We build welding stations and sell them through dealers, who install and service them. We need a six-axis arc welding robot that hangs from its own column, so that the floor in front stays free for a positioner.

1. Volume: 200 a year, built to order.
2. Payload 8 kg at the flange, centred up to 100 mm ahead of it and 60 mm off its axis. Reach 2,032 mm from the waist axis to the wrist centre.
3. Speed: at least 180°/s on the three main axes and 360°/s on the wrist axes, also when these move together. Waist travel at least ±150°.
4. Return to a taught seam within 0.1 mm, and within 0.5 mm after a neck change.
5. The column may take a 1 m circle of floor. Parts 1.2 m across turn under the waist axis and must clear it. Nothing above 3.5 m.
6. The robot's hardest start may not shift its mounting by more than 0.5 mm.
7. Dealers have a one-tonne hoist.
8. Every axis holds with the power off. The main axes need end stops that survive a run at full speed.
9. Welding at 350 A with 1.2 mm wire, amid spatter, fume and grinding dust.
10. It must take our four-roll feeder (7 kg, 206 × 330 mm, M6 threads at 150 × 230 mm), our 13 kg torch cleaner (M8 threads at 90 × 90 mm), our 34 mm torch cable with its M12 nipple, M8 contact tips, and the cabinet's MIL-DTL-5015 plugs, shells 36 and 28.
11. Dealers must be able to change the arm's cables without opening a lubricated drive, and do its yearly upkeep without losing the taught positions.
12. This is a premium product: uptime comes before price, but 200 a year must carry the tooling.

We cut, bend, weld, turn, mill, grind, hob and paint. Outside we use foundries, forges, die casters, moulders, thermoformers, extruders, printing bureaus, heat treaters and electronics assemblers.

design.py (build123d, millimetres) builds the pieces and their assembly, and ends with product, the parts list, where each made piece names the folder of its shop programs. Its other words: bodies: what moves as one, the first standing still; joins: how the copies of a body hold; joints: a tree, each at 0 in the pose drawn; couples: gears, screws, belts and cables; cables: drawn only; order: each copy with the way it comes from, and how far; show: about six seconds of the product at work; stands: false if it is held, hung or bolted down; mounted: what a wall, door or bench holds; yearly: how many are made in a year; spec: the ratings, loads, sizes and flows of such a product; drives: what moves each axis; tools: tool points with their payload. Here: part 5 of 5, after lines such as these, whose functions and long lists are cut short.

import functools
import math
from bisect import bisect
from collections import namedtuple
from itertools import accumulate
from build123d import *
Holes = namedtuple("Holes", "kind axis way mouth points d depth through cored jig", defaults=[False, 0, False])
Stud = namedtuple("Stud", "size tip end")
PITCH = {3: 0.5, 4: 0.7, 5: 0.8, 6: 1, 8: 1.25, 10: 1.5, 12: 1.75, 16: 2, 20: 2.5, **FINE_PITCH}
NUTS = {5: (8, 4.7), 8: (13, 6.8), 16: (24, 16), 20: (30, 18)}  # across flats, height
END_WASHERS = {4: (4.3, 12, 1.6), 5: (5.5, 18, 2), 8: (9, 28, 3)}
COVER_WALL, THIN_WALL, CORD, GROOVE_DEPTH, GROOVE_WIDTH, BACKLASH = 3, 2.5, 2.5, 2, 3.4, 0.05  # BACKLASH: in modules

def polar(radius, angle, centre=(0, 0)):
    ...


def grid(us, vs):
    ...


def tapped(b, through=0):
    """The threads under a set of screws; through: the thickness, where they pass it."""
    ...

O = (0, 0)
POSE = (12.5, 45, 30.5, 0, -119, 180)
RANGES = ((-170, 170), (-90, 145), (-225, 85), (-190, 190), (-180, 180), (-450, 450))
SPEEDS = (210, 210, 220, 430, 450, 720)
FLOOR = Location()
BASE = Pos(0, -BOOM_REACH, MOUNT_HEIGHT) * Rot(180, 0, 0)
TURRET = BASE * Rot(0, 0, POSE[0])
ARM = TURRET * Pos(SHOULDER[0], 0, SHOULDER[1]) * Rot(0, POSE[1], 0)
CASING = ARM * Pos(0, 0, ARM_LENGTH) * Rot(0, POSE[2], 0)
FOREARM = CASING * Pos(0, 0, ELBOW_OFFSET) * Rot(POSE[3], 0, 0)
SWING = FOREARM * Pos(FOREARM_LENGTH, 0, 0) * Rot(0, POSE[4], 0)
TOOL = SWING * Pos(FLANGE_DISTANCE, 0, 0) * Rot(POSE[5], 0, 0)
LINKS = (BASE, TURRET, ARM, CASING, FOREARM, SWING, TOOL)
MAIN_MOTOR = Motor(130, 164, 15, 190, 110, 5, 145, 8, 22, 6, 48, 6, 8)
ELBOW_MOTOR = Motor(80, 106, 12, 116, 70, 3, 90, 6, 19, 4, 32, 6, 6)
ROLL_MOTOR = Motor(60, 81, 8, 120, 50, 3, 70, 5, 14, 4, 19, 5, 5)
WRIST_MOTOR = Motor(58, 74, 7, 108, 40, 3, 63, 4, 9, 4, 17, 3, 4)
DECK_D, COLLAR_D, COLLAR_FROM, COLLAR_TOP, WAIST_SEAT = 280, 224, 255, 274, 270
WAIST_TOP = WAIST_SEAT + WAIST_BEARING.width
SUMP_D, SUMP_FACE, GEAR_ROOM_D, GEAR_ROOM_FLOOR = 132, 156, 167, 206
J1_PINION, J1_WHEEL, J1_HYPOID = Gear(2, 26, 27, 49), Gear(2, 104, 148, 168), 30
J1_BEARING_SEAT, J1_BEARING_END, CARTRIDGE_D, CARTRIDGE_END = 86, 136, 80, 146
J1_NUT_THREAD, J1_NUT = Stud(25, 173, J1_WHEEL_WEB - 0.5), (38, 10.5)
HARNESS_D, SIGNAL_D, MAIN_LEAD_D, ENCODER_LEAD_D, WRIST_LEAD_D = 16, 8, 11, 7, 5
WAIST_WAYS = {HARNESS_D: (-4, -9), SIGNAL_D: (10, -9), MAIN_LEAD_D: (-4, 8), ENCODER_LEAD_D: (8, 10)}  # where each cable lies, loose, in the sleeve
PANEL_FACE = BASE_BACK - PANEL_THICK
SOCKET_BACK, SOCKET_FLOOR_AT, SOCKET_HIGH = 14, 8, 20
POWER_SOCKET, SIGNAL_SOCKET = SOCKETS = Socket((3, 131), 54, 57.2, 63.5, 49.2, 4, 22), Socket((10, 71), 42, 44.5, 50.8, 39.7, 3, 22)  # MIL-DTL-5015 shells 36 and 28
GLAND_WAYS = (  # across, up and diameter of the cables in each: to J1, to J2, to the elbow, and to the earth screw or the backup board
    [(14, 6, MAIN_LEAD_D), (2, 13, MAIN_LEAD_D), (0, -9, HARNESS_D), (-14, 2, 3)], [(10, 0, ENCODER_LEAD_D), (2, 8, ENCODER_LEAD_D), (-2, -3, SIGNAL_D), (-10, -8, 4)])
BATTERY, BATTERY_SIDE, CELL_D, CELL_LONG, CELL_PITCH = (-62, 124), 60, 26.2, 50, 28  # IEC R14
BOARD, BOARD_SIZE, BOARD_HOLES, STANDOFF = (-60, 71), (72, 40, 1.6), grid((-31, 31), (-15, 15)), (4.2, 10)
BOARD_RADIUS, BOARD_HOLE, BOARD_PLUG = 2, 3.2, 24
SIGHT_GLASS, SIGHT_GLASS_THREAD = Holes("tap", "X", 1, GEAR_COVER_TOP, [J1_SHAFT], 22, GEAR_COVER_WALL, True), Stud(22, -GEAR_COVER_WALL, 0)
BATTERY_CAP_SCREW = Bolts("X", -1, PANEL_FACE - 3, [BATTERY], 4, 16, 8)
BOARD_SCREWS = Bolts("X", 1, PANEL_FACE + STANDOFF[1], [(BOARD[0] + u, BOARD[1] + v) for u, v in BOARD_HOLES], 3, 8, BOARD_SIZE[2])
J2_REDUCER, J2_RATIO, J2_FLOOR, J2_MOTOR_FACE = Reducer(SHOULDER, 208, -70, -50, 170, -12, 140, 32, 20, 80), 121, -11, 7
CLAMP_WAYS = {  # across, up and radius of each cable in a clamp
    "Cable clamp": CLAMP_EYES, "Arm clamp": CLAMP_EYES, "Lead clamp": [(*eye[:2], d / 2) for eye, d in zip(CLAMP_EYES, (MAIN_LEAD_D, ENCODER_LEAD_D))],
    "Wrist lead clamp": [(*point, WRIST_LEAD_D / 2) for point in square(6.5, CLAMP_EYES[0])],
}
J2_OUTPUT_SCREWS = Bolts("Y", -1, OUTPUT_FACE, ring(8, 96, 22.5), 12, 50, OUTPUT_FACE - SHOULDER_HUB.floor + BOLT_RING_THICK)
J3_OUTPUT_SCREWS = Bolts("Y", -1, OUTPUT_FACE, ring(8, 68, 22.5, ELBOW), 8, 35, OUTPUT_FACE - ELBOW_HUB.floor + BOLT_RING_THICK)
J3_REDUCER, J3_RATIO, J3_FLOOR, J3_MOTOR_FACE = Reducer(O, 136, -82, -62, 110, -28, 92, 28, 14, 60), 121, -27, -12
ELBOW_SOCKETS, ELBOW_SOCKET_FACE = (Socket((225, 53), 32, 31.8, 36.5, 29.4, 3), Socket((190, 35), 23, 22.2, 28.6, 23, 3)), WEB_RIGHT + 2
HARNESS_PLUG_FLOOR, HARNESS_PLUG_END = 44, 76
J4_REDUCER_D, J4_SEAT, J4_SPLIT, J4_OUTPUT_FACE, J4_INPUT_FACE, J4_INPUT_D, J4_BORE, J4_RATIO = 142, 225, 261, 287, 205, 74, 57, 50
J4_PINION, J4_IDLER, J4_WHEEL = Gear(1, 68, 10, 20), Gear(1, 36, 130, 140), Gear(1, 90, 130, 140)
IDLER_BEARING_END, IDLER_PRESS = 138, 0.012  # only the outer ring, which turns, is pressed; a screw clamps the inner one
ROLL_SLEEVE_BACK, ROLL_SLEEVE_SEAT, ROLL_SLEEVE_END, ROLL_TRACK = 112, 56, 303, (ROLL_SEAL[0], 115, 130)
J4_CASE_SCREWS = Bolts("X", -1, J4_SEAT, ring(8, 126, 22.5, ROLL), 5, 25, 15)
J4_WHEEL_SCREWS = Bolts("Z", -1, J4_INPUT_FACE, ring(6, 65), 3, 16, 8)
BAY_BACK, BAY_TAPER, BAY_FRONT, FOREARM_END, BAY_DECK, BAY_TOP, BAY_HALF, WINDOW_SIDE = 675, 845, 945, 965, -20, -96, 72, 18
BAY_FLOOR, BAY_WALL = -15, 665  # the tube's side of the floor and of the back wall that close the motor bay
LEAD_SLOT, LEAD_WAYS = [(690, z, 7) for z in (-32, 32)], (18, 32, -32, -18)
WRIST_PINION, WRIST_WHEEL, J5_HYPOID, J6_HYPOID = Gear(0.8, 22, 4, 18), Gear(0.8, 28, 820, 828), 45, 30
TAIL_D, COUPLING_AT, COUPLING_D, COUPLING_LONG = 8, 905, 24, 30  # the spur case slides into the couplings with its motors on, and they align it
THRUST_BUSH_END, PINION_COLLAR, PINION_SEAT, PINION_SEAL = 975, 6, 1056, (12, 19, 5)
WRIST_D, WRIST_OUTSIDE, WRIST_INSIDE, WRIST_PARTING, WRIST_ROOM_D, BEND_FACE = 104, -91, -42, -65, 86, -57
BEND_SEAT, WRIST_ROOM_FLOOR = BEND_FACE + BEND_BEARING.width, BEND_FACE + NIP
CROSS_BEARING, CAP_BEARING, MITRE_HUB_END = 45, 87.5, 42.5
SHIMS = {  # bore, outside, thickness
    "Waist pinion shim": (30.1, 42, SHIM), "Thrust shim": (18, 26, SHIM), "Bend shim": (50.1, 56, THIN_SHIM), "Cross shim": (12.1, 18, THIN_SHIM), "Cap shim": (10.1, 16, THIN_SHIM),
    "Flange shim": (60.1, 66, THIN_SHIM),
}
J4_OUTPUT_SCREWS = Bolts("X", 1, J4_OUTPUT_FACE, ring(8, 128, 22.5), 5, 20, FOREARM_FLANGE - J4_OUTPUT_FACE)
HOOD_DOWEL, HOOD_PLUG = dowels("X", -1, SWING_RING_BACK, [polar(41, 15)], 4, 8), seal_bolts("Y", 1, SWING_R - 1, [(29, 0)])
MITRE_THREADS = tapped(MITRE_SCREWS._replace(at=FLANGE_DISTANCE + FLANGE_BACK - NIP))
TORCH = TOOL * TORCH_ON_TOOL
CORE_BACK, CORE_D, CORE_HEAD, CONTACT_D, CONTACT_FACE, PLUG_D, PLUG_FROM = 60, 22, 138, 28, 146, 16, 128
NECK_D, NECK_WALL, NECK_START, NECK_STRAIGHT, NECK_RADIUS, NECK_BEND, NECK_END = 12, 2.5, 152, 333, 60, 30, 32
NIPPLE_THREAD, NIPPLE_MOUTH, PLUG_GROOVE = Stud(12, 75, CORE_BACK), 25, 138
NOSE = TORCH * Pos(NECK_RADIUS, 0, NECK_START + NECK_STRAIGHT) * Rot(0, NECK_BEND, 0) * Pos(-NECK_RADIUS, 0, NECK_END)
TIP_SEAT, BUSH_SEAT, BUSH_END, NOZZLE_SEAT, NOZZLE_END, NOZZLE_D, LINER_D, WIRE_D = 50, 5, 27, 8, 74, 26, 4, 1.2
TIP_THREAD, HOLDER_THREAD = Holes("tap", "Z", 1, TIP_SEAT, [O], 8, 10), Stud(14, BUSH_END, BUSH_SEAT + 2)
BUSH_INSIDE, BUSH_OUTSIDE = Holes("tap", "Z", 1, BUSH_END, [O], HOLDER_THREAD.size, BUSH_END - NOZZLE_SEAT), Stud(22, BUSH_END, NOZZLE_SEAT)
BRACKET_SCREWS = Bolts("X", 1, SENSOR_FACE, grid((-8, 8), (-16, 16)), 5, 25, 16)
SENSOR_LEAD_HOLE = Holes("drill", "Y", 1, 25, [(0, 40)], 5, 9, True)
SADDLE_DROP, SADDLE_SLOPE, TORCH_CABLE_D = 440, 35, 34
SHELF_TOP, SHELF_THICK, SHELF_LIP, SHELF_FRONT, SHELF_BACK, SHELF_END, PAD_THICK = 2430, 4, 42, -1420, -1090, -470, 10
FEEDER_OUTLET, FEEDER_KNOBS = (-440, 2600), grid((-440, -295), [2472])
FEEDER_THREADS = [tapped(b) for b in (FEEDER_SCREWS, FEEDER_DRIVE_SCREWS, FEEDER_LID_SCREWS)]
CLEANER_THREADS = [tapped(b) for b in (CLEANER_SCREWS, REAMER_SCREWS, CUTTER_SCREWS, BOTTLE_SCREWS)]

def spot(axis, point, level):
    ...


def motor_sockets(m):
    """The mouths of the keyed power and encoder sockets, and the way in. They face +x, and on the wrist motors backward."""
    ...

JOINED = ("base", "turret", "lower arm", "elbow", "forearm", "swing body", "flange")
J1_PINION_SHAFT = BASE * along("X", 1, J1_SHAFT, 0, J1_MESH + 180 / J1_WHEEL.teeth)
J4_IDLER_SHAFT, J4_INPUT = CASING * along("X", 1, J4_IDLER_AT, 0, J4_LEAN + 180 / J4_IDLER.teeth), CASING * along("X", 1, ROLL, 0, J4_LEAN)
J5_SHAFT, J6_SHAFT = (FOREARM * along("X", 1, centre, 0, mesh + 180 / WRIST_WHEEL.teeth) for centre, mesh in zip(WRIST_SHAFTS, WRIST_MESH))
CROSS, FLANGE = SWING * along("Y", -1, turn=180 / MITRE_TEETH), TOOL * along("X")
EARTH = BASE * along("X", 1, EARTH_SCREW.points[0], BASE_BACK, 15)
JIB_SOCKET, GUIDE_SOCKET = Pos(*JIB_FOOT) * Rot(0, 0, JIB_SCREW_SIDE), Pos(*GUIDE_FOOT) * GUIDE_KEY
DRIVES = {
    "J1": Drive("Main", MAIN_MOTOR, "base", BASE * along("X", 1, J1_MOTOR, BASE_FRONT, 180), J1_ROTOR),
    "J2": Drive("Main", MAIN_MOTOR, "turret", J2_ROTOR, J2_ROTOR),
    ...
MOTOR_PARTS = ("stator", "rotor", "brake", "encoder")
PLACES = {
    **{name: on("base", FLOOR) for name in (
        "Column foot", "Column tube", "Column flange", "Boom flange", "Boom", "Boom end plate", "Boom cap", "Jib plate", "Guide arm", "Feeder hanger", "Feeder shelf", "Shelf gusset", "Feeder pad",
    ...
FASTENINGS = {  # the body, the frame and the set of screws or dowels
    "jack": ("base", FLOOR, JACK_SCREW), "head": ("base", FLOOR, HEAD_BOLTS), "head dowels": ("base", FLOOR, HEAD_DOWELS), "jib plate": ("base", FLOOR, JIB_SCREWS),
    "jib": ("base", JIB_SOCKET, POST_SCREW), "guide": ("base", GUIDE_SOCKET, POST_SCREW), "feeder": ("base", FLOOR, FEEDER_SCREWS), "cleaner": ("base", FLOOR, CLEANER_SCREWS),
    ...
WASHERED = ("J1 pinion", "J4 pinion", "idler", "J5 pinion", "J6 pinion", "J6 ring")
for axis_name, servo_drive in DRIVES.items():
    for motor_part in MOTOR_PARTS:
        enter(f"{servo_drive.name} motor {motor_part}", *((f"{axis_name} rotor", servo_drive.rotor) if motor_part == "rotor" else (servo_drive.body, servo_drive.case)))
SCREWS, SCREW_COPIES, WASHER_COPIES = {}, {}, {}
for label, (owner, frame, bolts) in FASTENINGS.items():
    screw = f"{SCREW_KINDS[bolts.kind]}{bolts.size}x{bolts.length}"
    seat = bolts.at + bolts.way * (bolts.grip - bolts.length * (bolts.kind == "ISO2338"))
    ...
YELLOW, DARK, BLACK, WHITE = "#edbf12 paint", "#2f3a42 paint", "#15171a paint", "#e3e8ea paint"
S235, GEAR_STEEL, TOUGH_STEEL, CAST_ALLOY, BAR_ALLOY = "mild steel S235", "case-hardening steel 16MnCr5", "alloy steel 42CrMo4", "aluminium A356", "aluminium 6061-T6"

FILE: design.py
MADE = [  # material, finish, pieces
    (S235, WHITE, ["Column foot", "Column tube", "Column flange", "Boom flange", "Foot gusset", "Head gusset", "Boom", "Boom rib", "Boom end plate", "Boom cap", "Mounting plate", "Jib plate",
                   "Post socket", "Jib", "Jib eye", "Guide arm", "Guide post", "Guide bow", "Feeder hanger", "Feeder shelf", "Shelf gusset",
                   "Cleaner post", "Cleaner arm", "Cleaner web", "Cleaner gusset", "Cleaner seat"]),
    ("ductile iron", DARK, ["Base"]), ("ductile iron", YELLOW, ["Turret"]), (CAST_ALLOY, DARK, ["Waist gear cover"]),
    (CAST_ALLOY, YELLOW, ["Lower arm", "Elbow housing", "Forearm"]), (CAST_ALLOY, BLACK, ["Wrist housing"]),
    (BAR_ALLOY, DARK, ["Waist gear plate"]), (BAR_ALLOY, YELLOW, ["Roll motor plate", "Rear cover"]), (BAR_ALLOY, BLACK, ["Swing body", "Gear hood", "Flange retainer", "Wrist cap"]),
    (BAR_ALLOY, "aluminium", ["Sump plate", "Spur case", "Torch bracket", "Torch saddle"]),
    ("ABS V0", "#edbf12 plastic", ["Shoulder cover", "Shoulder cap", "Elbow cap", "Elbow cover", "Forearm cover"]),
    ("ABS V0", "#2f3a42 plastic", ["Waist motor cover"]), ("ABS V0", "#15171a plastic", ["Roll motor cover"]),
    (TOUGH_STEEL, "steel", ["Waist pinion", "Waist wheel", "Roll pinion", "Roll idler", "Roll wheel"]), (GEAR_STEEL, "steel", ["Wrist pinion", "Drive shaft"]),
    ("steel C45", "steel", ["Waist sleeve", "Roll sleeve", "Idler pin", "Bend clamp ring", "Pinion cartridge", "Pinion spacer", "Thrust bush"]), ("steel DC01", "steel", ["Ring gear shim"]),
    ("bearing steel 100Cr6", "steel", ["Bend track ring"]), ("steel DC01", YELLOW, ["Arm plate"]),
    ("steel C45", "blackened steel", ["Harness post", "Tool flange", "Shoulder bolt ring", "Elbow bolt ring"]),
    (TOUGH_STEEL, "steel", ["Cross shaft"]), (TOUGH_STEEL, "blackened steel", ["Bumper", "Stop block", "Stop dog", "Slip plate"]), ("PA6-GF30", "black plastic", ["Torch handle", "Body liner", "Neck ring"]),
    (S235, "zinc steel", ["Connector plate"]), ("FR4", "green plastic", ["Backup board"]), ("acetal (POM)", "black plastic", ["Feeder pad"]),
    ("phenolic laminate", "#2a2018 plastic", ["Insulator"]), ("brass C360", "chrome", ["Torch body", "Neck nut"]), ("brass C360", "brass", ["Torch core"]),
    ("copper", "copper", ["Torch neck", "Neck plug", "Tip holder"]), ("copper", "chrome", ["Gas nozzle"]), ("stainless steel 304", "stainless steel", ["Neck jacket"]),
]


def threads(*sets):
    """The studs and tapped holes of a bought unit."""
    studs = [{"male": True, "d": s.size, "pitch": PITCH[s.size], "from": [0, 0, s.end], "to": [0, 0, s.tip]} for s in sets if isinstance(s, Stud)]
    return studs + [{"male": False, "d": h.d, "pitch": PITCH[h.d], "from": spot(h.axis, p, h.mouth), "to": spot(h.axis, p, h.mouth - h.way * h.depth)}
                    for h in sets if isinstance(h, Holes) for p in h.points]


def shaft_thread(size, end):
    return Holes("tap", "Z", 1, end, [O], size, 2.5 * size)


def unit(sold_as, *parts):
    """The pieces of one bought unit, each (name, material, finish, grams, its threads...)."""
    return {name: {"bought": sold_as, "material": material, "finish": finish, "grams": grams, **({"threads": threads(*holes)} if holes else {})} for name, material, finish, grams, *holes in parts}


def steel(name, grams, *holes):
    return name, "steel", "steel", grams, *holes


def servo(name, m, rating, grams):
    return unit(f"AC servo motor {rating}, {m.flange} flange, keyed shaft {m.shaft}x{m.reach}, with shaft seal, 24 V brake and absolute encoder",
                (f"{name} motor stator", "aluminium", BLACK, round(0.55 * grams)), steel(f"{name} motor rotor", round(0.25 * grams), shaft_thread(m.end_screw, m.reach)),
                (f"{name} motor brake", "steel", "dark grey paint", round(0.16 * grams)), (f"{name} motor encoder", "PA6-GF30", "#c0281e plastic", round(0.04 * grams)))


def bearing(name, sold_as, grams, finish="steel", inner_share=0.4):
    return unit(sold_as, steel(f"{name} inner ring", round(inner_share * grams)), (f"{name} outer ring", "steel", finish, round((1 - inner_share) * grams)))


BOUGHT = {
    **servo("Main", MAIN_MOTOR, "200 V 2 kW 9.55 Nm, to 4500 rpm", 10500), **servo("Elbow", ELBOW_MOTOR, "200 V 1 kW 3.18 Nm", 3400),
    **servo("Roll", ROLL_MOTOR, "200 V 400 W 1.27 Nm", 1700), **servo("Wrist", WRIST_MOTOR, "200 V 200 W 0.64 Nm", 1300),
    **unit("cycloidal reducer 121:1, 1000 Nm, with main bearings, lip seal and input gear", ("Shoulder reducer case", "steel", YELLOW, 5000),
           steel("Shoulder reducer output", 7700, tapped(J2_OUTPUT_SCREWS)), steel("Shoulder reducer input", 220)),
    **unit("cycloidal reducer 121:1, 300 Nm, with main bearings, lip seal and input gear", ("Elbow reducer case", "steel", "blackened steel", 1700),
           steel("Elbow reducer output", 2700, tapped(J3_OUTPUT_SCREWS)), steel("Elbow reducer input", 100)),
    **unit("hollow strain wave reducer 50:1, 57 bore, with crossed roller bearing and lip seal", steel("Strain wave case", 2100, tapped(J4_CASE_SCREWS)),
           ("Strain wave output", "steel", "blackened steel", 1500, tapped(J4_OUTPUT_SCREWS)), steel("Wave generator", 800, tapped(J4_WHEEL_SCREWS))),
    **unit("hypoid reducer set 30:1, ring 164, lapped pair, case-hardened, seats and seal track ground", steel("Waist ring gear", 4100), steel("Waist hypoid pinion", 660, J1_NUT_THREAD)),
    **unit("hypoid reducer set 45:1, ring 82, lapped pair, case-hardened, shank ground to 12 h5, collar ground", steel("Bend ring gear", 175), steel("Bend hypoid pinion", 145)),
    **unit("hypoid reducer set 30:1, ring 70, lapped pair, case-hardened, shank ground to 12 h5, collar ground", steel("Twist ring gear", 245), steel("Twist hypoid pinion", 150)),
    **unit("lapped mitre gear m1.5 44 teeth, keyed bore 16, dished face", steel("Driving mitre gear", 150)),
    **unit("lapped mitre gear m1.5 44 teeth, bore 45 with a ground seat 50", steel("Hollow mitre gear", 240, MITRE_THREADS)),
    **unit("drawn cup needle bearing HK1212 12x18x12", steel("Needle bearing", 10)), **unit("needle thrust bearing AXK1226 with one washer LS1226", steel("Thrust bearing", 12)),
    **unit("rigid clamp coupling 8 x 8, 24 x 30, 6 Nm, with its two screws", ("Coupling", "aluminium", "aluminium", 34)),
    **unit("split cable seal 14 x 78, for four 5 mm cables", ("Lead seal", "rubber NBR", "black rubber", 12)),
    **bearing("Waist bearing", "crossed roller bearing RU148 UU 90x210x25", 4900, "blackened steel"), **bearing("Bend bearing", "crossed roller bearing RA5008 UU 50x66x8", 80),
    **bearing("Flange bearing", "crossed roller bearing RA6008 UU 60x76x8", 90), **bearing("Pinion bearing", "taper roller bearing 31306 30x72x20.75", 390, inner_share=0.65),
    **bearing("Idler bearing", "ball bearing 608 C3 8x22x7", 12), **bearing("Shaft bearing", "sealed ball bearing 6000-2RS C4 10x26x8", 19),
    **bearing("Wrist bearing", "sealed angular contact ball bearing 7901 12x24x6", 11), **bearing("Cap bearing", "angular contact ball bearing 7900 10x22x6", 9),
    **unit("shaft seal DIN 3760 60x75x8", ("Waist seal", "rubber FKM", "black rubber", 22)), **unit("shaft seal DIN 3760 55x68x8", ("Roll seal", "rubber FKM", "black rubber", 17)),
    **unit("shaft seal DIN 3760 140x170x12", ("Main seal", "rubber FKM", "black rubber", 130)), **unit("shaft seal DIN 3760 12x19x5", ("Pinion seal", "rubber FKM", "black rubber", 2)),
    **unit("shaft seal G 50x58x4", ("Hood seal", "rubber NBR", "black rubber", 4)), **unit("bearing inner ring IR 45x50x20, 60 HRC, ground free of lead", steel("Hood sleeve", 58)),
    **unit("shaft seal G 55x63x5", ("Bend seal", "rubber NBR", "black rubber", 5)), **unit("shaft seal G 70x78x5", ("Flange seal", "rubber NBR", "black rubber", 7)),
    **{name: {"bought": f"shim ring {bore}x{outside}x{thick}", "material": "spring steel", "finish": "steel"} for name, (bore, outside, thick) in SHIMS.items()},
    **unit("self-locking slotted nut GUK M25x1.5", steel("Pinion nut", 45, Holes("tap", "Z", -1, 0, [O], J1_NUT_THREAD.size, J1_NUT[1]))),
    **unit("urethane buffer sleeve 18x28x29, 90 Shore A", ("Bumper sleeve", "TPU", "black rubber", 12)),
    **unit("tube end bush for a 50 mm bore", ("Cable guard", "PA6", "black plastic", 6)),
    **unit("oil sight glass M22x1.5 with its seal", ("Sight glass", "aluminium", "aluminium", 12, SIGHT_GLASS_THREAD), ("Sight glass window", "glass", "clear", 3)),
    **unit("knurled thumb screw DIN 464 M4x16", ("Thumb screw", "steel", "zinc steel", 9, Stud(BATTERY_CAP_SCREW.size, -BATTERY_CAP_SCREW.length, 0))),
    **{f"{name} O-ring": {"bought": f"ORING {d - 2 * GROOVE_DEPTH}x{CORD}", "material": "rubber NBR"}
       for name, d in (("Sump", SUMP_D), ("Shoulder", J2_REDUCER.spigot), ("Elbow", J3_REDUCER.spigot), ("Wrist", WRIST_ROOM_D), ("Neck", PLUG_D))},
    **unit("keyed wall socket MS3100 36-9 with cable clamp, 500 V, 31 poles: 14 of 13 A, 14 of 23 A, 2 of 46 A, 1 of 80 A", ("Power socket", "aluminium", "aluminium", 140), ("Power gland", "aluminium", "aluminium", 70)),
    **unit("keyed wall socket MS3100 28-21 with cable clamp, 37 poles, 500 V 13 A", ("Signal socket", "aluminium", "aluminium", 60), ("Signal gland", "aluminium", "aluminium", 45)),
    **unit("panel battery case for 4 C cells, with contacts, leads and cap", ("Battery case", "ABS", "black plastic", 70, shaft_thread(4, 3)), ("Battery cap", "ABS", "black plastic", 25)),
    **unit("alkaline cell LR14 1.5 V", steel("Cell", 68)), **unit("parallel key DIN 6885 A 8x7x22", steel("Waist key", 9)),
    **unit("parallel key DIN 6885 A 5x5x12", steel("Mitre key", 2)), **unit("parallel key DIN 6885 A 4x4x20", steel("Twist key", 2)),
    **unit("ring terminal DIN 46234 5-6", ("Earth lug", "copper", "zinc steel", 2)),
    **unit("sealing plug 50", ("Core plug", "LDPE", "black plastic", 8)), **unit("hinged twin clamp for 16 and 8 mm cables", ("Cable clamp", "PA6", "black plastic", 5)),
    **unit("hinged twin clamp for 16 and 8 mm cables, two-hole foot", ("Arm clamp", "PA6", "black plastic", 8)),
    **unit("hinged twin clamp for 11 and 7 mm cables", ("Lead clamp", "PA6", "black plastic", 6)), **unit("hinged clamp for four 5 mm cables", ("Wrist lead clamp", "PA6", "black plastic", 5)),
    **unit("keyed bayonet flange socket, shell 20, 28 poles, 500 V 13 A", ("Elbow power socket", "PA6", "black plastic", 40)),
    **unit("keyed bayonet flange socket, shell 14, 19 poles, 250 V 5 A", ("Elbow signal socket", "PA6", "black plastic", 20)),
    **unit("keyed bayonet cable plug with gland, shell 20, 28 poles, 500 V 13 A", ("Power plug", "PA6", "black plastic", 60)),
    **unit("keyed bayonet cable plug with gland, shell 14, 19 poles, 250 V 5 A", ("Signal plug", "PA6", "black plastic", 30)),
    **unit("torch collision sensor, 24 V break contact", ("Sensor flange", "aluminium", "aluminium", 270), ("Sensor body", "aluminium", BLACK, 380, tapped(BRACKET_SCREWS._replace(axis="Z")))),
    **unit("CuCrZr contact tip M8x30 for 1.2 mm wire", ("Contact tip", "copper", "copper", 16, Stud(TIP_THREAD.d, -8, 0))),
    **unit("glass-mica nozzle insulator for 350 A torches, M14x1 / M22x1.5, 400 C", ("Nozzle bush", "ceramic", "white plastic", 26, BUSH_INSIDE, BUSH_OUTSIDE)),
    **unit("silicone-glass insulating sleeving 12 x 2, 250 C", ("Neck sleeve", "silicone", "black rubber", 45)),
    **unit("crimped M12 nipple of a 50 mm2 coaxial torch cable", ("Cable nipple", "brass", "brass", 65, NIPPLE_THREAD)),
    **unit("four-roll robot wire feeder 24 V 100 W", ("Feeder case", "steel", "#22323c paint", 5200, *FEEDER_THREADS), ("Feeder lid", "steel", "dark grey paint", 400),
           steel("Feeder drive", 1500), ("Feeder knob", "ABS", "#7a4048 plastic", 15)),
    **unit("pneumatic torch cleaning station with wire cutter, 6 bar", ("Cleaner case", "steel", "#e8d04a paint", 8000, *CLEANER_THREADS), ("Cleaner reamer", "steel", BLACK, 3000),
           ("Cleaner cutter", "steel", BLACK, 1800), ("Cleaner bottle", "HDPE", "white plastic", 250)),
    **unit("spring balancer 3 to 5 kg with snap link and cable saddle", steel("Balancer link", 90), ("Balancer case", "steel", "#d9821a paint", 600), ("Balancer drum", "steel", BLACK, 100),
           ("Balancer saddle", "PA6", "black plastic", 60)),
    **{f"End washer M{size}": {"bought": f"large washer {bore}x{outside}x{thick}", "material": "steel", "finish": "zinc steel"} for size, (bore, outside, thick) in END_WASHERS.items()},
    **unit("bonded concrete anchor M20 with nut and washer", ("Floor anchor", "steel", "zinc steel", 360)), **unit("insulating shoulder bush for M6, 9 x 4, collar 16 x 2", ("Feeder bush", "PA6-GF30", "black plastic", 1)),

    **unit("all-metal prevailing torque nut DIN 980 V, M16", ("Lock nut M16", "steel", "zinc steel", 36, Holes("tap", "Z", -1, 0, [O], 16, NUTS[16][1]))),
    **{f"Nut M{size}": {"bought": f"ISO4032 M{size}"} for size in (5, 8, 20)}, "Washer M6": {"bought": "ISO7089 M6"}, "Standoff": {"bought": f"STANDOFF M3x{STANDOFF[1]}"},
    **{name: {"bought": f"{kind} {'' if kind == 'ISO2338' else 'M'}{size}x{length}"} for name, (kind, size, length) in SCREWS.items()},
}


def copies(*names):
    return [f"{name}-{k + 1}" for name in names for k in range(len(PLACES[name]))]


def copy_name(name):
    return name if name[0] == "@" or name[-2] == "-" or name[-3] == "-" else f"{name}-1"


def both_rings(name, number=1):
    return f"{name} inner ring-{number}", f"{name} outer ring-{number}"


def motor_copies(joint):
    number = 2 if joint in ("J2", "J6") else 1
    return [f"{DRIVES[joint].name} motor {part}-{number}" for part in MOTOR_PARTS]


def point_on(frame, *point):
    return (frame * Pos(*point)).position


def way_on(frame, way):
    """A direction of a frame, given as "+X" or as a vector, in the product's frame."""
    way = spot(way[1], O, int(way[0] + "1")) if isinstance(way, str) else Vector(way)
    return point_on(frame, *way) - frame.position


def put(frame, way, travel, *names):
    return {"put": [copy_name(name) for name in names], "from": way_on(frame, way), "travel": travel}


def lead_in(frame, moves, *names):
    return {"put": [copy_name(name) for name in names], "path": [way_on(frame, move) for move in moves]}


def fasten(*labels, one_by_one=False):
    out = []
    for label in labels:
        _, frame, b = FASTENINGS[label]
        way = spot(b.axis, O, b.way)
        out += [put(frame, way, 10, WASHER_COPIES[label])] if label in WASHERED else []
        out += [put(frame, way, b.length + 3, *names) for names in (zip(SCREW_COPIES[label]) if one_by_one else [SCREW_COPIES[label]])]
    return out


def group(name, first, *rest):
    return {"group": name, "steps": [{"put": [copy_name(n) for n in ([first] if isinstance(first, str) else first)]}, *rest]}


def geared_motor(joint, gear, label):
    return group(f"{joint} motor", motor_copies(joint), put(DRIVES[joint].rotor, "+Z", 60, gear), *fasten(label))


def wrist_pinion(k, pinion):
    """The steps that fill one pinion's bore, from its floor to its mouth."""
    front, rear = 2 * k, 2 * k - 1
    stack = (f"Needle bearing-{front}", f"Needle bearing-{rear}", f"Thrust shim-{front}", f"Thrust bearing-{front}", pinion, f"Thrust bearing-{rear}", f"Thrust shim-{rear}", f"@thrust bush {k}")
    return [group(f"thrust bush {k}", f"Thrust bush-{k}", put(FOREARM, "-X", 10, f"Pinion seal-{k}")), *(put(FOREARM, "-X", 120, name) for name in stack)]


STATION_GROUPS = [
    group("column", "Column foot", put(FLOOR, "+Z", 50, "Column tube"), put(FLOOR, "+Z", 50, "Column flange"),
          *(put(place, "+X", 250, name) for kind in ("Foot gusset", "Head gusset") for name, (_, place) in zip(copies(kind), PLACES[kind])),
          *(put(FLOOR, "-X", 200, f"Cleaner {part}") for part in ("web", "post", "arm")), put(FLOOR, "+Z", 50, "Cleaner seat"), put(FLOOR, "-Y", 60, "Cleaner gusset")),
    group("boom", "Boom", put(FLOOR, "-Z", 50, "Boom flange"), put(FLOOR, "+Z", 320, *copies("Boom rib")), put(FLOOR, "-Z", 50, "Mounting plate"), put(FLOOR, "-Y", 50, "Boom end plate"),
          put(FLOOR, "+Y", 80, "Boom cap"), *(put(FLOOR, "-X", 250, name) for name in ("Guide arm", "Post socket-2", "Feeder hanger", "Feeder shelf", "Shelf gusset"))),
    group("feeder", copies("Feeder case", "Feeder lid", "Feeder drive", "Feeder knob"), *fasten("feeder drive", "feeder lid")),
    group("cleaner", ["Cleaner case", "Cleaner reamer", "Cleaner cutter", "Cleaner bottle"], *fasten("reamer", "cutter", "bottle")),
    group("jib bracket", "Jib plate", put(FLOOR, "-Y", 30, "Post socket-1")),
    group("jib", "Jib", put(FLOOR, "-Z", 30, *copies("Jib eye"))),
    group("guide", "Guide post", put(FLOOR, "+Z", 120, "Guide bow")),
]
WAIST_GROUPS = [
    group("waist ring", "Waist ring gear", put(BASE, "+Z", 25, "Main seal"), put(BASE, "+Z", 15, "Ring gear shim")),
    group("turret", "Turret", put(BASE, "-Z", 20, "Waist seal"), put(BASE, "-Z", 30, "Stop dog"), put(BASE, "+Z", 30, "Slip plate"), *fasten("stop dog", "eye plug", "drum plug")),
    group("sump", "Sump plate", put(BASE, "+Z", 20, "Sump O-ring"), put(BASE, "+Z", 20, "Waist sleeve"), put(BASE, "+Z", 20, "Cable guard-1"), put(BASE, "-Z", 20, "Cable guard-3")),
    group("cartridge", "Pinion cartridge", put(BASE, "-X", 30, *both_rings("Pinion bearing", 1)), put(BASE, "+X", 50, "Pinion spacer"), put(BASE, "+X", 40, *both_rings("Pinion bearing", 2))),
    group("waist pinion", "Waist hypoid pinion", put(BASE, "+X", 100, "Waist pinion shim"), put(BASE, "+X", 100, "@cartridge"), lead_in(J1_PINION_SHAFT, [(8, 0, 0), (0, 0, 50)], "Waist key")),
    geared_motor("J1", "Waist pinion", "J1 pinion"),
    group("panel", "Connector plate", put(BASE, "-X", 15, *copies("Standoff")), *fasten("earth"), put(EARTH, "+Z", 25, "Earth lug"), put(EARTH, "+Z", 25, "Nut M5"),
          put(BASE, "+X", 15, "Backup board"), *fasten("board"), put(BASE, "-X", 60, "Power socket", "Power gland", "Signal socket", "Signal gland", "Battery case"), *fasten("power", "signal", "battery")),
]
ELBOW_GROUPS = [
    group("J2 reducer", ["Shoulder reducer case", "Shoulder reducer output"], put(TURRET, "+Y", 40, "Shoulder O-ring"), *fasten("J2 dowel", "J2 case dowel")),
    group("J3 reducer", ["Elbow reducer case", "Elbow reducer output"], put(CASING, "+Y", 40, "Elbow O-ring"), *fasten("J3 dowel", "J3 case dowel")),
    geared_motor("J2", "Shoulder reducer input", "J2 input"), geared_motor("J3", "Elbow reducer input", "J3 input"),
    group("J4 drive", "Roll motor plate", put(CASING, "-X", 20, "Idler pin"), put(CASING, "+X", 30, *motor_copies("J4")), *fasten("J4 motor"),
          put(CASING, "-X", 30, "Roll pinion"), *fasten("J4 pinion"),
          group("idler", "Roll idler", put(CASING, "-X", 15, *both_rings("Idler bearing"))), put(CASING, "-X", 30, "@idler"), *fasten("idler")),
    group("rear cover", "Rear cover", put(CASING, "+X", 40, "Roll seal")),
    group("elbow", "Elbow housing", put(CASING, "-Y", 70, "@J3 reducer"), *fasten("J3 case", "J3 plugs"), put(CASING, "+Y", 180, "@J3 motor"), *fasten("J3 motor"),
          put(CASING, "+X", 90, "Strain wave case", "Strain wave output", "Wave generator"), *fasten("J4 case"), put(CASING, "-X", 80, "Roll wheel"), *fasten("J4 wheel", "rear dowels"),
          put(CASING, "-Y", 40, "Elbow power socket", "Elbow signal socket"), *fasten("elbow sockets", "barrel plugs"),
          put(CASING, "-X", 130, "@J4 drive"), put(CASING, "-X", 30, "@rear cover"), *fasten("rear cover", "rear lobe", "J4 plug")),
]
WRIST_GROUPS = [
    group("cross shaft", "Cross shaft", put(CROSS, "+X", 10, "Mitre key"), put(SWING, "+Y", 20, "Driving mitre gear"), put(SWING, "-Y", 50, "Cross shim-1")),
    group("flange", "Tool flange", put(SWING, "-X", 15, *both_rings("Flange bearing")), *(put(SWING, "-X", 15, name) for name in ("Flange shim", "Hollow mitre gear", "Hood sleeve")),
          *fasten("hollow mitre", "flange dowel")),
    group("swing body", "Swing body", put(SWING, "-Y", 25, "Bend track ring"), put(SWING, "-Y", 25, *both_rings("Wrist bearing")), *fasten("J5 dowels", "hood dowel")),
    group("retainer", "Flange retainer", put(SWING, "+X", 10, "Flange seal")), group("hood", "Gear hood", put(SWING, "+X", 25, "Hood seal")),
    group("wrist", "Wrist housing", put(SWING, "+Y", 15, "Bend seal"), put(SWING, "-Y", 50, *both_rings("Bend bearing")), put(SWING, "-Y", 50, "Bend clamp ring"), *fasten("bend clamp"),
          put(SWING, "+Y", 40, "@swing body"), put(SWING, "-Y", 50, "Bend shim"), put(SWING, "-Y", 50, "Bend ring gear"), *fasten("J5 ring"), put(SWING, "+Y", 130, "@cross shaft"),
          put(SWING, "-Y", 45, "Cross shim-2"), lead_in(CROSS, [(4, 0, 0), (0, 0, 40)], "Twist key"), *wrist_pinion(1, "Bend hypoid pinion"), *wrist_pinion(2, "Twist hypoid pinion"),
          put(SWING, "-Y", 45, "Twist ring gear"), put(SWING, "-Y", 15, "Cap shim"), put(SWING, "-Y", 15, *both_rings("Cap bearing")), *fasten("J6 ring"),
          lead_in(SWING, [(-HOOD_DOWEL.grip - 0.2, 0, 0), (0, 80, 0)], "@hood"), *fasten("hood rim", "hood", "hood plug"),
          put(SWING, "+X", 45, "@flange"), put(SWING, "+X", 30, "@retainer"), *fasten("retainer"),
          group("wrist cap", "Wrist cap", put(SWING, "+Y", 15, "Wrist O-ring")), put(SWING, "-Y", 20, "@wrist cap"), *fasten("wrist cap", "wrist plug", "wrist dowels")),
    *(group(f"drive shaft {k}", f"Drive shaft-{k}", put(FOREARM, "+X", 60, *both_rings("Shaft bearing", k))) for k in (1, 2)),
    geared_motor("J5", "Wrist pinion-1", "J5 pinion"), geared_motor("J6", "Wrist pinion-2", "J6 pinion"),
    group("spur case", "Spur case", *(put(FOREARM, "+X", 50, f"@drive shaft {k}") for k in (1, 2)), *(put(FOREARM, "-X", 30, f"@{joint} motor") for joint in ("J5", "J6")), *fasten("J5 motor", "J6 motor")),
    group("forearm", "Forearm", put(FOREARM, "-X", 30, "Roll sleeve"), put(FOREARM, "-X", 20, "Cable guard-2"), *fasten("tube plug", "floor plugs"),
          put(FOREARM, "+X", 70, "@wrist"), *fasten("wrist"), *(lead_in(FOREARM, [(-20, 0, 0), (0, -50, 0)], name) for name in copies("Coupling")),
          lead_in(FOREARM, [(-1 - COUPLING_LONG / 2, 0, 0), (0, -90, 0)], "@spur case"), *fasten("spur case"), put(FOREARM, "-Y", 80, "Lead seal")),
]
ROBOT_GROUP = group(
    "robot", "Base", put(BASE, "+Z", 55, "Stop block"), put(BASE, "+Z", 70, "@waist ring"), put(BASE, "+Z", 30, *both_rings("Waist bearing")), *fasten("waist outer"),
    put(BASE, "+Z", 30, "@turret"), *fasten("waist inner"), put(BASE, "-Z", 320, "@sump"), *fasten("sump"),
    put(BASE, "+X", 40, "Waist gear plate"), put(BASE, "+X", 100, "@waist pinion"), *fasten("cartridge", "gear plate", "drain"), put(BASE, "+X", 60, "Waist wheel"), put(BASE, "+X", 20, "Pinion nut"),
    lead_in(BASE, [(-60, 0, 0), (0, 150, 0)], "@J1 motor"), *fasten("J1 motor"), put(BASE, "+X", 70, "Waist gear cover"), *fasten("gear cover", "J1 plugs"), put(BASE, "+X", 15, "Sight glass", "Sight glass window"),
    put(TURRET, "-Y", 90, "@J2 reducer"), *fasten("J2 case", "J2 plugs"), put(TURRET, "+Y", 160, "@J2 motor"), *fasten("J2 motor"),
    group("lower arm", "Lower arm", put(ARM, "+Y", 25, *copies("Bumper"), "Core plug", "Arm plate"), put(ARM, "+Y", 35, *copies("Bumper sleeve")), *fasten("arm plate", "arm plug")),
    put(ARM, "-Y", 60, "@lower arm"), put(ARM, "-Y", 80, "Shoulder bolt ring"), *fasten("J2 output"), put(ARM, "+Y", 60, "@elbow"), put(ARM, "-Y", 70, "Elbow bolt ring"), *fasten("J3 output"),
    put(FOREARM, "+X", 195, "@forearm"), *fasten("J4 output", one_by_one=True),
    put(TURRET, "+Y", 200, "Cable clamp-1"), *fasten("fin clamp"), put(TURRET, "+Z", 40, "Lead clamp"), put(CASING, "-X", 30, "Wrist lead clamp"), *fasten("ear clamp", "rear clamp"),
    put(TURRET, "-Y", 140, "Harness post"), put(TURRET, "-Y", 30, "Cable clamp-2"), *fasten("post clamp"), put(CASING, "-Y", 140, "Power plug", "Signal plug"),
    put(ARM, "-Y", 80, "Shoulder cap", "Elbow cap", *copies("Arm clamp")), *fasten("shoulder cap", "elbow cap", "lower clamp", "upper clamp"),
    put(BASE, "-X", 80, "@panel"), *fasten("panel"), put(BASE, "-X", 60, *copies("Cell")), put(BASE, "-X", 30, "Battery cap"), put(BASE, "-X", 20, "Thumb screw"),
    put(TURRET, "+Y", 170, "Shoulder cover"), *fasten("shoulder top", "shoulder front"), put(CASING, "+Y", 120, "Elbow cover"), *fasten("elbow cover"),
    put(CASING, "+Y", 120, "Roll motor cover"), *fasten("roll cover"), put(FOREARM, "-Y", 90, "Forearm cover"), *fasten("bay cover"))
TORCH_GROUPS = [
    group("torch body", "Torch body", *fasten("torch key"), put(TORCH, "+Z", 105, "Body liner"), put(TORCH, "+Z", 105, "Torch core"), put(TORCH, "+Z", 25, *SCREW_COPIES["neck pin"])),
    group("neck", "Torch neck", put(NOSE, "+Z", 20, "Tip holder"), {"put": ["Neck sleeve-1"], "along": "Torch neck-1"}, put(TORCH, "-Z", 340, "Neck jacket"),
          *(put(TORCH, "-Z", 40, f"Neck {part}") for part in ("nut", "ring", "plug", "O-ring")), put(NOSE, "+Z", 70, "Nozzle bush"), put(NOSE, "+Z", 15, "Contact tip"), put(NOSE, "+Z", 75, "Gas nozzle")),
]
ORDER = [
    *STATION_GROUPS, *WAIST_GROUPS, *ELBOW_GROUPS, *WRIST_GROUPS, ROBOT_GROUP, *TORCH_GROUPS,
    {"put": ["@column"]}, put(FLOOR, "+Z", 25, "Nut M20"), *fasten("jack", "head dowels"), put(FLOOR, "+Z", 90, *copies("Floor anchor")), put(FLOOR, "+Z", 350, "@boom"), *fasten("head"),
    *fasten("mount dowels"), put(FLOOR, "-Z", 40, "@robot"), *(put(BASE, "+Z", 25, nut) for nut in copies("Lock nut M16")), *fasten("mount"), put(BASE, "+Y", 160, "Waist motor cover"), *fasten("motor cover"),
    put(FLOOR, "+Z", 20, "Feeder pad"), put(FLOOR, "-X", 250, "@feeder"), put(FLOOR, "-Z", 50, *copies("Feeder bush")), put(FLOOR, "-Z", 50, *copies("Washer M6")), *fasten("feeder"),
    put(FLOOR, "-Y", 160, "@cleaner"), *fasten("cleaner"),
    put(FLOOR, "+Z", 100, "@guide"), put(GUIDE_SOCKET, "+X", 10, "Nut M8-2"), *fasten("guide"), put(FLOOR, "-Y", 30, "@jib bracket"), *fasten("jib plate"),
    put(FLOOR, "+Z", 100, "@jib"), put(JIB_SOCKET, "+X", 10, "Nut M8-1"), *fasten("jib"),
    {"put": copies("Balancer link", "Balancer case", "Balancer drum", "Balancer saddle"), "in_place": "opened"},
    put(TOOL, "+X", 20, "Insulator"), *fasten("flange", "sensor dowel"), put(TOOL, "+X", 20, "Sensor flange", "Sensor body"), *fasten("sensor", "bracket dowels"),
    put(TOOL, "+X", 20, "Torch bracket"), *fasten("bracket", "saddle dowels"), put(TORCH, "+Z", 20, "Torch saddle"), *fasten("saddle"), put(TORCH, "-Z", 50, "@torch body"), *fasten("pinch"),
    put(TORCH, "-Z", 20, "Cable nipple"), put(TORCH, "-Z", 75, "Torch handle"), *fasten("handle left", "handle right"), put(TORCH, "+Z", 40, "@neck"),
]


def joined(how, first, *others):
    return [[copy_name(first), copy_name(other), how] for other in others]


# Welds are MAG fillet welds. The tip holder is silver-brazed; the plug is swaged onto the neck last, since heat would spoil sleeve and ring. The core is pressed into its liner on a knurl.
JOINS = [
    *joined("weld", "Column tube", "Column foot", "Column flange", "Cleaner web", *copies("Foot gusset", "Head gusset")),
    *joined("weld", "Column foot", *copies("Foot gusset")), *joined("weld", "Column flange", *copies("Head gusset")),
    *joined("weld", "Cleaner post", "Cleaner web", "Cleaner arm", "Cleaner gusset"), *joined("weld", "Cleaner arm", "Cleaner gusset", "Cleaner seat"),
    *joined("weld", "Boom", "Boom flange", "Mounting plate", "Boom end plate", "Boom cap", "Guide arm", *copies("Boom rib")), *joined("weld", "Boom flange", *copies("Boom rib")),
    *joined("weld", "Mounting plate", "Boom end plate", "Feeder hanger"), *joined("weld", "Feeder hanger", "Feeder shelf"), *joined("weld", "Shelf gusset", "Feeder hanger", "Feeder shelf"),
    *joined("weld", "Guide arm", "Post socket-2"), *joined("weld", "Jib plate", "Post socket-1"), *joined("weld", "Guide post", "Guide bow"),
    *joined("weld", "Jib", *copies("Jib eye")), *joined("linked", "Balancer link", "Jib eye"),
    *joined("press", "Sump plate", "Waist sleeve"), *joined("press", "Turret", "Waist seal"), *joined("press", "Connector plate", *copies("Standoff")), *joined("press", "Lower arm", "Core plug"),
    *joined("press", "Base", "Main seal"), *joined("press", "Waist sleeve", "Cable guard-1", "Cable guard-3"), *joined("press", "Roll sleeve", "Cable guard-2"),
    *joined("press", "Pinion cartridge", *copies("Pinion bearing outer ring")), *joined("press", "Waist hypoid pinion", *copies("Pinion bearing inner ring")),
    *joined("press", "Base", "Stop block"), *([f"Bumper-{k}", f"Bumper sleeve-{k}", "glue"] for k in (1, 2)),
    *joined("press", "Idler pin", "Roll motor plate"), *joined("press", "Roll idler", "Idler bearing outer ring"), *joined("press", "Rear cover", "Roll seal"),
    *joined("press", "Forearm", "Roll sleeve"), *joined("press", "Elbow housing", *SCREW_COPIES["rear dowels"]),
    *joined("press", "Shoulder reducer case", *SCREW_COPIES["J2 case dowel"]), *joined("press", "Shoulder reducer output", *SCREW_COPIES["J2 dowel"]),
    *joined("press", "Elbow reducer case", *SCREW_COPIES["J3 case dowel"]), *joined("press", "Elbow reducer output", *SCREW_COPIES["J3 dowel"]),
    *joined("press", "Mounting plate", *SCREW_COPIES["mount dowels"]), *joined("press", "Column flange", *SCREW_COPIES["head dowels"]),
    *joined("press", "Wrist housing", *SCREW_COPIES["wrist dowels"]), *joined("press", "Tool flange", *SCREW_COPIES["flange dowel"]),
    *joined("press", "Spur case", *copies("Shaft bearing outer ring")), *joined("press", "Swing body", "Wrist bearing outer ring", *SCREW_COPIES["J5 dowels"], *SCREW_COPIES["hood dowel"]),
    *([f"Drive shaft-{k}", f"Shaft bearing inner ring-{k}", "press"] for k in (1, 2)), *joined("snap", "Lead seal", "Forearm"),
    *joined("snap", "Power plug", "Elbow power socket"), *joined("snap", "Signal plug", "Elbow signal socket"),
    *joined("clamp", "Coupling-1", "Drive shaft-1", "Bend hypoid pinion"), *joined("clamp", "Coupling-2", "Drive shaft-2", "Twist hypoid pinion"),
    *joined("press", "Wrist housing", *copies("Needle bearing")), *([f"Thrust bush-{k}", f"Pinion seal-{k}", "press"] for k in (1, 2)),
    *joined("press", "Cross shaft", "Driving mitre gear"), *joined("glue", "Cross shaft", "Twist ring gear"), *joined("press", "Hollow mitre gear", "Hood sleeve"),
    *joined("press", "Gear hood", "Hood seal"), *joined("press", "Wrist housing", "Bend seal"), *joined("press", "Swing body", "Bend track ring"), *joined("press", "Flange retainer", "Flange seal"),
    *joined("solder", "Torch neck", "Tip holder"), *joined("crimp", "Neck plug", "Torch neck"), *joined("glue", "Neck sleeve", "Torch neck", "Neck jacket"), *joined("glue", "Torch body", "Body liner"),
    *joined("press", "Torch core", "Body liner", *SCREW_COPIES["neck pin"]), *joined("press", "Torch body", *SCREW_COPIES["torch key"]), *joined("press", "Insulator", *SCREW_COPIES["sensor dowel"]),
    *joined("press", "Sensor body", *SCREW_COPIES["bracket dowels"]), *joined("press", "Torch bracket", *SCREW_COPIES["saddle dowels"]),
    *joined("clamp", "Torch saddle", "Torch body"), *joined("press", "Feeder case", *copies("Feeder knob")),
]

SHAFTS = {  # the link that carries each turning shaft, and its place
    "J1 shaft": ("base", J1_PINION_SHAFT), "J4 input": ("elbow", J4_INPUT), "J4 idler": ("elbow", J4_IDLER_SHAFT), "J5 shaft": ("forearm", J5_SHAFT), "J6 shaft": ("forearm", J6_SHAFT),
    "J6 cross shaft": ("swing body", CROSS), **{f"{joint} rotor": (drive.body, drive.rotor) for joint, drive in DRIVES.items()},
}
SHAFT_BEARING_AT_Z = {"J1 shaft": J1_BEARING_SEAT + 10, "J4 input": J4_SEAT + 20, "J4 idler": IDLER_BEARING_END - 3, "J5 shaft": PINION_SEAT - 6, "J6 shaft": PINION_SEAT - 6, "J6 cross shaft": CROSS_BEARING + 3}
AXES = (("+Z", (0, 0, WAIST_SEAT + 12)), ("+Y", (0, -55, 0)), ("+Y", (0, -55, 0)), ("+X", (J4_SPLIT + 5, 0, 0)), ("+Y", (0, BEND_SEAT - 4, 0)), ("+X", (-21, 0, 0)))
JOINTS = [
    *({"name": f"J{k + 1}", "type": "hinge", "on": JOINED[k], "moves": JOINED[k + 1], "at": point_on(LINKS[k + 1], *at), "axis": way_on(LINKS[k + 1], way),
       "range": [end - POSE[k] for end in RANGES[k]]} for k, (way, at) in enumerate(AXES)),
    *({"name": name, "type": "hinge", "on": link, "moves": name, "at": point_on(place, 0, 0, SHAFT_BEARING_AT_Z.get(name, 0)), "axis": way_on(place, "+Z")} for name, (link, place) in SHAFTS.items()),
]


def couple(follows, drive, ratio, follower, driver, **more):
    return {"follows": follows, "drive": drive, "ratio": ratio, "between": [copy_name(follower), copy_name(driver)], **more}


# In all 120, 121, 121, 66.2, 57.3 and 38.2 to 1: 4,200 to 4,750 rpm at full speed.
# The J6 pinion lies in the forearm, so it also turns 30 times for each turn of J5, which the controller adds; its couple leaves that out
COUPLES = [
    couple("J1 shaft", "J1", J1_HYPOID, "Waist hypoid pinion", "Waist ring gear", unit=True),
    couple("J1 rotor", "J1 shaft", -J1_WHEEL.teeth / J1_PINION.teeth, "Waist pinion", "Waist wheel"),
    couple("J2 rotor", "J2", -J2_RATIO, "Shoulder reducer input", "Shoulder reducer output", unit=True),
    couple("J3 rotor", "J3", J3_RATIO, "Elbow reducer input", "Elbow reducer output", unit=True),
    couple("J4 input", "J4", -J4_RATIO, "Wave generator", "Strain wave output", unit=True),
    couple("J4 idler", "J4 input", -J4_WHEEL.teeth / J4_IDLER.teeth, "Roll idler", "Roll wheel"),
    couple("J4 rotor", "J4 idler", J4_IDLER.teeth / J4_PINION.teeth, "Roll pinion", "Roll idler"),
    couple("J5 shaft", "J5", J5_HYPOID, "Bend hypoid pinion", "Bend ring gear", unit=True),
    couple("J5 rotor", "J5 shaft", -WRIST_WHEEL.teeth / WRIST_PINION.teeth, "Wrist pinion-1", "Drive shaft-1"),
    couple("J6 cross shaft", "J6", -1, "Driving mitre gear", "Hollow mitre gear"),
    couple("J6 shaft", "J6 cross shaft", J6_HYPOID, "Twist hypoid pinion", "Twist ring gear", unit=True),
    couple("J6 rotor", "J6 shaft", -WRIST_WHEEL.teeth / WRIST_PINION.teeth, "Wrist pinion-2", "Drive shaft-2"),
]
# Rated and peak, after losses of 20% in the cycloidal and 35 to 40% in the other trains; the amplifier limits each peak to what its gears bear.
TORQUES = ((700, 1400), (920, 2000), (300, 700), (54, 160), (23, 70), (15, 30))


def run(body, frame, *points):
    """Points of a cable on one body, each (x, y, z, and the way that it heads)."""
    return [[body, point_on(frame, *p[:3]), way_on(frame, p[3:]).normalized()] for p in points]


def plugged(joint, socket):
    drive = DRIVES[joint]
    return run(drive.body, drive.case, motor_sockets(drive.motor)[socket])


def clamped(number, way, name="Cable clamp"):
    body, place = PLACES[name][number - 1]
    across, up, _ = CLAMP_WAYS[name][way]
    return run(body, place, (across, 8, up, 0, -1, 0), (across, -8, up, 0, -1, 0))


def cable(d, *runs, finish="black rubber"):
    return {"d": d, "finish": finish, "through": [point for part in runs for point in part]}


def backward(points):
    return [[body, at, -way] for body, at, way in reversed(points)]


def from_gland(socket, way):
    (y, z), (across, up, _) = SOCKETS[socket].centre, GLAND_WAYS[socket][way]
    return run("base", BASE, *((PANEL_FACE + SOCKET_BACK + x, y + across, z + up, 1, 0, 0) for x in (0, SOCKETS[socket].gland)))


def up_the_waist(d):
    loop = [point for *at, heading, climb in SLACK_LOOP for point in run("base", BASE * Pos(*at) * Rot(0, 0, heading) * Rot(0, 90 - climb, 0), (*WAIST_WAYS[d], 0, 0, 0, 1))]
    return loop + run("base", BASE, (*WAIST_WAYS[d], SUMP_FACE, 0, 0, 1)) + run("turret", TURRET, (*WAIST_WAYS[d], WAIST_TOP, 0, 0, 1))


def to_the_elbow(way):
    """From the turret to the elbow's plugs: way 0 for the power harness, and 1 for the signal harness beside it."""
    x, z = ELBOW_SOCKETS[way].centre
    return [*clamped(1, way), *run("turret", TURRET, *ROUND_THE_FIN[way]), *clamped(2, way), *run("lower arm", ARM, *SHOULDER_LOOP[way]),
            *clamped(1, way, "Arm clamp"), *clamped(2, way, "Arm clamp"),
            *run("elbow", CASING, *ELBOW_LOOP[way], *((x, ELBOW_SOCKET_FACE - depth, z, 0, 1, 0) for depth in (HARNESS_PLUG_END, HARNESS_PLUG_FLOOR)))]


def from_the_elbow(joint, socket):
    x, z = polar(ELBOW_SOCKETS[socket].cutout / 3.5, 90 * ("J4", "J5", "J6", "J3").index(joint), ELBOW_SOCKETS[socket].centre)
    return run("elbow", CASING, (x, ELBOW_SOCKET_FACE + SOCKET_BACK, z, 0, 1, 0), *ELBOW_LEADS[joint][socket])


def to_the_wrist(joint, socket, k):
    (body, clamp), (across, up, _) = PLACES["Wrist lead clamp"][0], CLAMP_WAYS["Wrist lead clamp"][k]
    x, seal = LEAD_SLOT[0][0], LEAD_WAYS[k]
    return cable(WRIST_LEAD_D, from_the_elbow(joint, socket), clamped(1, k, "Wrist lead clamp"), run(body, clamp, (across - 5, -46, up + 14, -0.1, -1, 0)),
                 run("forearm", FOREARM, (ROLL_SLEEVE_BACK, *polar(6, 45 + 90 * k), 1, 0, 0), (320, *polar(12, 45 + 90 * k), 1, 0, 0),
                     (x - 20, BAY_FLOOR + 22, seal, 1, 0, 0), (x, BAY_FLOOR + 2, seal, 0, -1, 0), (x, BAY_DECK - 2, seal, 0, -1, 0)), plugged(joint, socket))


# The four cables through J1 are PUR torsion cables, good for 180 degrees a metre. Nothing grips them from the sockets' glands to the turret's clamps, 0.97 to 1.17 m:
# they make a loose turn in the base before they rise through the sleeve. Its stations are (x, y, z, heading, climb)
SLACK_LOOP = [(5, 50, 107, 0, -30), (82, -15, 82, -80, -10), (23, -116, 62, 195, -20), (-108, -68, 20, 105, -5), (-48, 39, 54, 5, 40)]
# The harness passes under the lower arm's sweep to the post. From there on it stays outside the arm's outer face, in a free loop at each joint
ROUND_THE_FIN = ([(-137, -46, 363, -0.8, -1, -0.8), (-133, -105, 334, 0.6, -1, 0), (-54, -185, 339, 1, -0.5, 0)],
                 [(-151, -54, 366, -0.6, -1, -0.9), (-140, -119, 333, 0.6, -1, 0), (-54, -194, 350, 1, -0.3, 0.1)])
SHOULDER_LOOP = ([(84, -204, 80, -0.3, -0.8, 1), (-50, -244, 148, -1, 0.6, 0.2)], [(70, -206, 73, -0.3, -0.8, 1), (-56, -247, 134, -1, 0.6, 0.2)])
ELBOW_LOOP = ([(60, -245, 60, 1, -0.2, 0.3), (175, -220, 61, 1, 0.8, -0.1)], [(45, -222, 58, 1, -0.1, 0.2), (150, -198, 45, 1, 0.9, -0.3)])
ELBOW_LEADS = {  # the ways of each motor's power and encoder lead through the elbow's pocket
    "J3": ([(189, 9, 35, -1, 0.3, -0.1), (133, 20, 30, -1, 0, -0.2)], [(150, 4, 21, -1, 0.5, -0.2), (93, 41, 6, -0.9, 1, -0.3)]),
    "J4": ([(241, 18, 81, 0, 1, 0.5)], [(211, 4, 54, 0.4, 1, 0.6)]),
    "J5": ([(188, 18, 84, -0.7, 1, 0.4), (117, 33, 91, -1, -0.5, 0.2)], [(180, 34, 67, -0.9, 1, 0.7), (149, 34, 81, -1, -0.3, 0.4), (126, 25, 90, -1, -0.7, 0.2)]),
    "J6": ([(181, 34, 76, -1, 0.7, 0.4), (139, 26, 89, -1, -0.6, 0.2)], [(170, 39, 64, -1, 0.3, 0.4), (150, 37, 74, -1, 0, 0.5), (127, 31, 86, -1, -0.3, 0.5)]),
}
BEND_GUARD = run("base", FLOOR, (*spot("Y", FEEDER_OUTLET, SHELF_FRONT - 45), 0, -1, 0), (-305, -1620, 2478, 1, -0.5, -0.4))  # the torch cable's first stretch, in a rubber sleeve

# The cabinet is not part of the product. Its two-channel stop circuit (pendant, cabinet, gate, enabling switch) opens the contactors of both supplies of the power socket.
# Rails: motor phases, 200 V from the six-axis amplifier, and brakes, 24 V 3 A from its brake output, at the power socket; encoders, 5 V 1.5 A, at the signal socket;
#   encoder backup, 6 V 0.3 mA from four cells through the backup board; earth from the power socket to the earth screw; welding, 40 V 350 A, and feeder, 24 V 4 A, from the welder.
# The cabinet and the welder fuse their rails; the board's resistor limits the cells to 0.13 A. Each power lead has an earth core; the column is earthed through the base's bare seat.
# J1, J2: 15 A, 33 A peak, on two 23 A poles a phase; own 11 mm power and brake leads (2.5 mm2) and 7 mm encoder leads from the two sockets.
# J3: 6 A, 18 A peak, on a 23 or 46 A pole a phase, and on two 13 A poles at the elbow; J4: 2.8 A, 8.5 A peak; J5, J6: 1.6 A, 5 A peak; these and the brakes have 13 A poles, and earth the 80 A one.
#   Their phases and brakes run in the 16 mm harness, and encoders in the 8 mm one, to the elbow's two plugs; from its sockets on, in a power and an encoder lead each.
# The harness is changed whole, with its ends on: unplugged at J1, J2 and the elbow, lifted out of its hinged clamps, and drawn down the waist with the connector plate.
# The cabinet's cables end in right-angle plugs, MS3108, which lead them out sideways between base and feeder. The cells are changed with the cabinet switched on.
# Collision sensor: a 24 V break contact, read by the cabinet through the torch cable's control cores and the feeder.
# The feeder's current, wire, gas and sense lines are drawn as far as the column's head, and the cleaner's air and 24 V lines are left with the cabinet's
CABLES = [
    cable(MAIN_LEAD_D, from_gland(0, 0), run("base", BASE, (-67, 40, 113, 0.4, 0.6, -1)), plugged("J1", 0)),
    cable(ENCODER_LEAD_D, from_gland(1, 0), run("base", BASE, (-78, 44, 96, 0.3, 1, 1)), plugged("J1", 1)),
    cable(MAIN_LEAD_D, from_gland(0, 1), up_the_waist(MAIN_LEAD_D), backward(clamped(1, 0, "Lead clamp")), run("turret", TURRET, (-180, 60, 370, 0.1, 1, 0.4)), plugged("J2", 0)),
    cable(ENCODER_LEAD_D, from_gland(1, 1), up_the_waist(ENCODER_LEAD_D), backward(clamped(1, 1, "Lead clamp")), run("turret", TURRET, (-168, 58, 378, 0.1, 1, 0.7)), plugged("J2", 1)),
    *(cable(d, from_gland(way, 2), up_the_waist(d), to_the_elbow(way)) for way, d in enumerate((HARNESS_D, SIGNAL_D))),
    cable(4, run("base", BASE, (PANEL_FACE + CELL_LONG, *BATTERY, 1, 0, 0), (-74, -72, 98, 0, -0.4, -1), (BOARD_SCREWS.at + 2, BOARD[0] - BOARD_PLUG, BOARD[1], -1, 0, 0)), finish="red rubber"),
    cable(4, run("base", BASE, (BOARD_SCREWS.at + 2, BOARD[0] + BOARD_PLUG, BOARD[1], 1, 0, 0), (-91, -17, 66, 0, 1, -0.2)), backward(from_gland(1, 3)), finish="red rubber"),
    cable(3, from_gland(0, 3), run("base", BASE, (-96, -13, 118, 0, 0, -1), (-124, 7, 101, -1, 0.1, 0)), run("base", EARTH, (15, 0, 3, -1, 0, 0)), finish="#7fa51c rubber"),
    *(cable(d, from_the_elbow(joint, socket), plugged(joint, socket)) for joint, sizes in (("J3", (8, 6)), ("J4", (6, 6))) for socket, d in enumerate(sizes)),
    *(to_the_wrist(joint, socket, k) for k, (joint, socket) in enumerate(grid(("J5", "J6"), (0, 1)))),
    cable(TORCH_CABLE_D + 8, BEND_GUARD, finish="#3c4752 rubber"),

    cable(TORCH_CABLE_D, BEND_GUARD, run("base", FLOOR, (-95, -1720, 2440, 1, -0.4, 0), (200, -1850, 2488, 1, -0.4, 0.2)),
          run("base", PLACES["Balancer saddle"][0][1] * Pos(0, 0, -SADDLE_DROP) * Rot(0, SADDLE_SLOPE, 0), (-40, 0, 0, 1, 0, 0), (40, 0, 0, 1, 0, 0)),
          run("base", FLOOR, (560, -1900, 2110, 0.35, 0, -1)), run("elbow", FLOOR, (770, -1880, 1955, 1, 0.2, 0), (1035, -1745, 2415, 0.15, 0.15, 1)),
          run("flange", TORCH, (0, 0, -20, 0, 0, 1), (0, 0, NIPPLE_MOUTH, 0, 0, 1))),
    # The torch cable's spiral liner runs on to the contact tip
    cable(LINER_D, run("flange", TORCH, (0, 0, NIPPLE_MOUTH, 0, 0, 1), (0, 0, NECK_START + NECK_STRAIGHT, 0, 0, 1)), run("flange", NOSE, (0, 0, -NECK_END, 0, 0, 1), (0, 0, TIP_SEAT - 8, 0, 0, 1)), finish="steel"),
    cable(WIRE_D, run("flange", NOSE, (0, 0, TIP_SEAT - 8, 0, 0, 1), (0, 0, NOZZLE_END + 10, 0, 0, 1)), finish="copper"),
    cable(4, run("flange", TOOL, (57, 0, 28, 0, 0, 1), (66, 22, 85, 0.5, 0.3, 1)),
          run("flange", TORCH, *((0, y, SENSOR_LEAD_HOLE.points[0][1], 0, -1, 0) for y in (27, 20)), (0, 13, NIPPLE_MOUTH - 2, 0, 0, -1))),  # into the torch cable's control cores
    *(cable(d, run("base", FLOOR, (x, SHELF_BACK, z, 0, 1, 0), (out, -1060, z - 70, 0, 0, -1), (-380, -980, 2400 - d, 1, 0.4, 0), (-140 - d, -700, 2760 + 3 * d, 0, 1, 0.1), (-140 - d, -200, 2760 + 3 * d, 0, 1, 0)), finish=finish)
      for d, x, z, out, finish in ((18, -440, 2590, -560, "black rubber"), (12, -420, 2560, -590, "yellow rubber"), (8, -440, 2490, -630, "blue rubber"), (6, -450, 2630, -540, "red rubber"))),
]

SHOW = [
    {"move": {"J1": 4, "J2": -2, "J3": 2, "J6": 12}, "seconds": 0.8, "steady": True},
    {"move": {"J1": 8, "J2": 0, "J3": 0, "J6": -12}, "seconds": 0.8, "steady": True},
    {"move": {"J1": -15, "J2": -25, "J3": -25, "J4": -60, "J5": 50, "J6": 0}, "seconds": 1.2},
    {"move": {"J1": 35, "J2": -45, "J3": -35, "J4": -180, "J5": 185, "J6": 90}, "seconds": 1.6},
    {"move": {"J1": 45, "J2": -38, "J3": -44, "J4": -180, "J5": 180, "J6": 110}, "seconds": 1, "steady": True},
    {"move": {f"J{k}": 0 for k in range(1, 7)}, "seconds": 1.6},
]

product = {
    "name": "Six-axis arc welding robot on a column",
    "yearly": 200,
    "pieces": {**{name: {"folder": name.lower().replace(" ", "_"), "material": material, "finish": finish} for material, finish, names in MADE for name in names}, **BOUGHT},
    "bodies": {body: [f"{name}-{k + 1}" for name, places in PLACES.items() for k, place in enumerate(places) if place[0] == body] for body in (*JOINED, *SHAFTS)},
    "joins": JOINS,
    "joints": JOINTS,
    "couples": COUPLES,
    "drives": [{"joint": joint, "by": motor_copies(joint)[:2], "rated": rated, "peak": peak, "speed": speed, "brake": True, **({"with": "J5"} if joint == "J6" else {})}
               for joint, (rated, peak), speed in zip(DRIVES, TORQUES, SPEEDS)],
    "tools": [{"on": "Tool flange-1", "at": TOOL.position, "payload_kg": 8}],
    "cables": CABLES,
    "order": ORDER,
    "show": SHOW,
    "stands": False,
    "mounted": ["Column foot-1", *copies("Floor anchor")],
    "spec": {"grams": 180_000 + 1_250_000,  # the arm, and an estimate for column, boom and welding equipment
             "flows": [{"of": "argon", "bar": 0.3, "in": point_on(TORCH, 0, 0, NIPPLE_MOUTH + 2), "out": point_on(NOSE, 0, 5.5, NOZZLE_END - 3), "bore": 3}]},
}
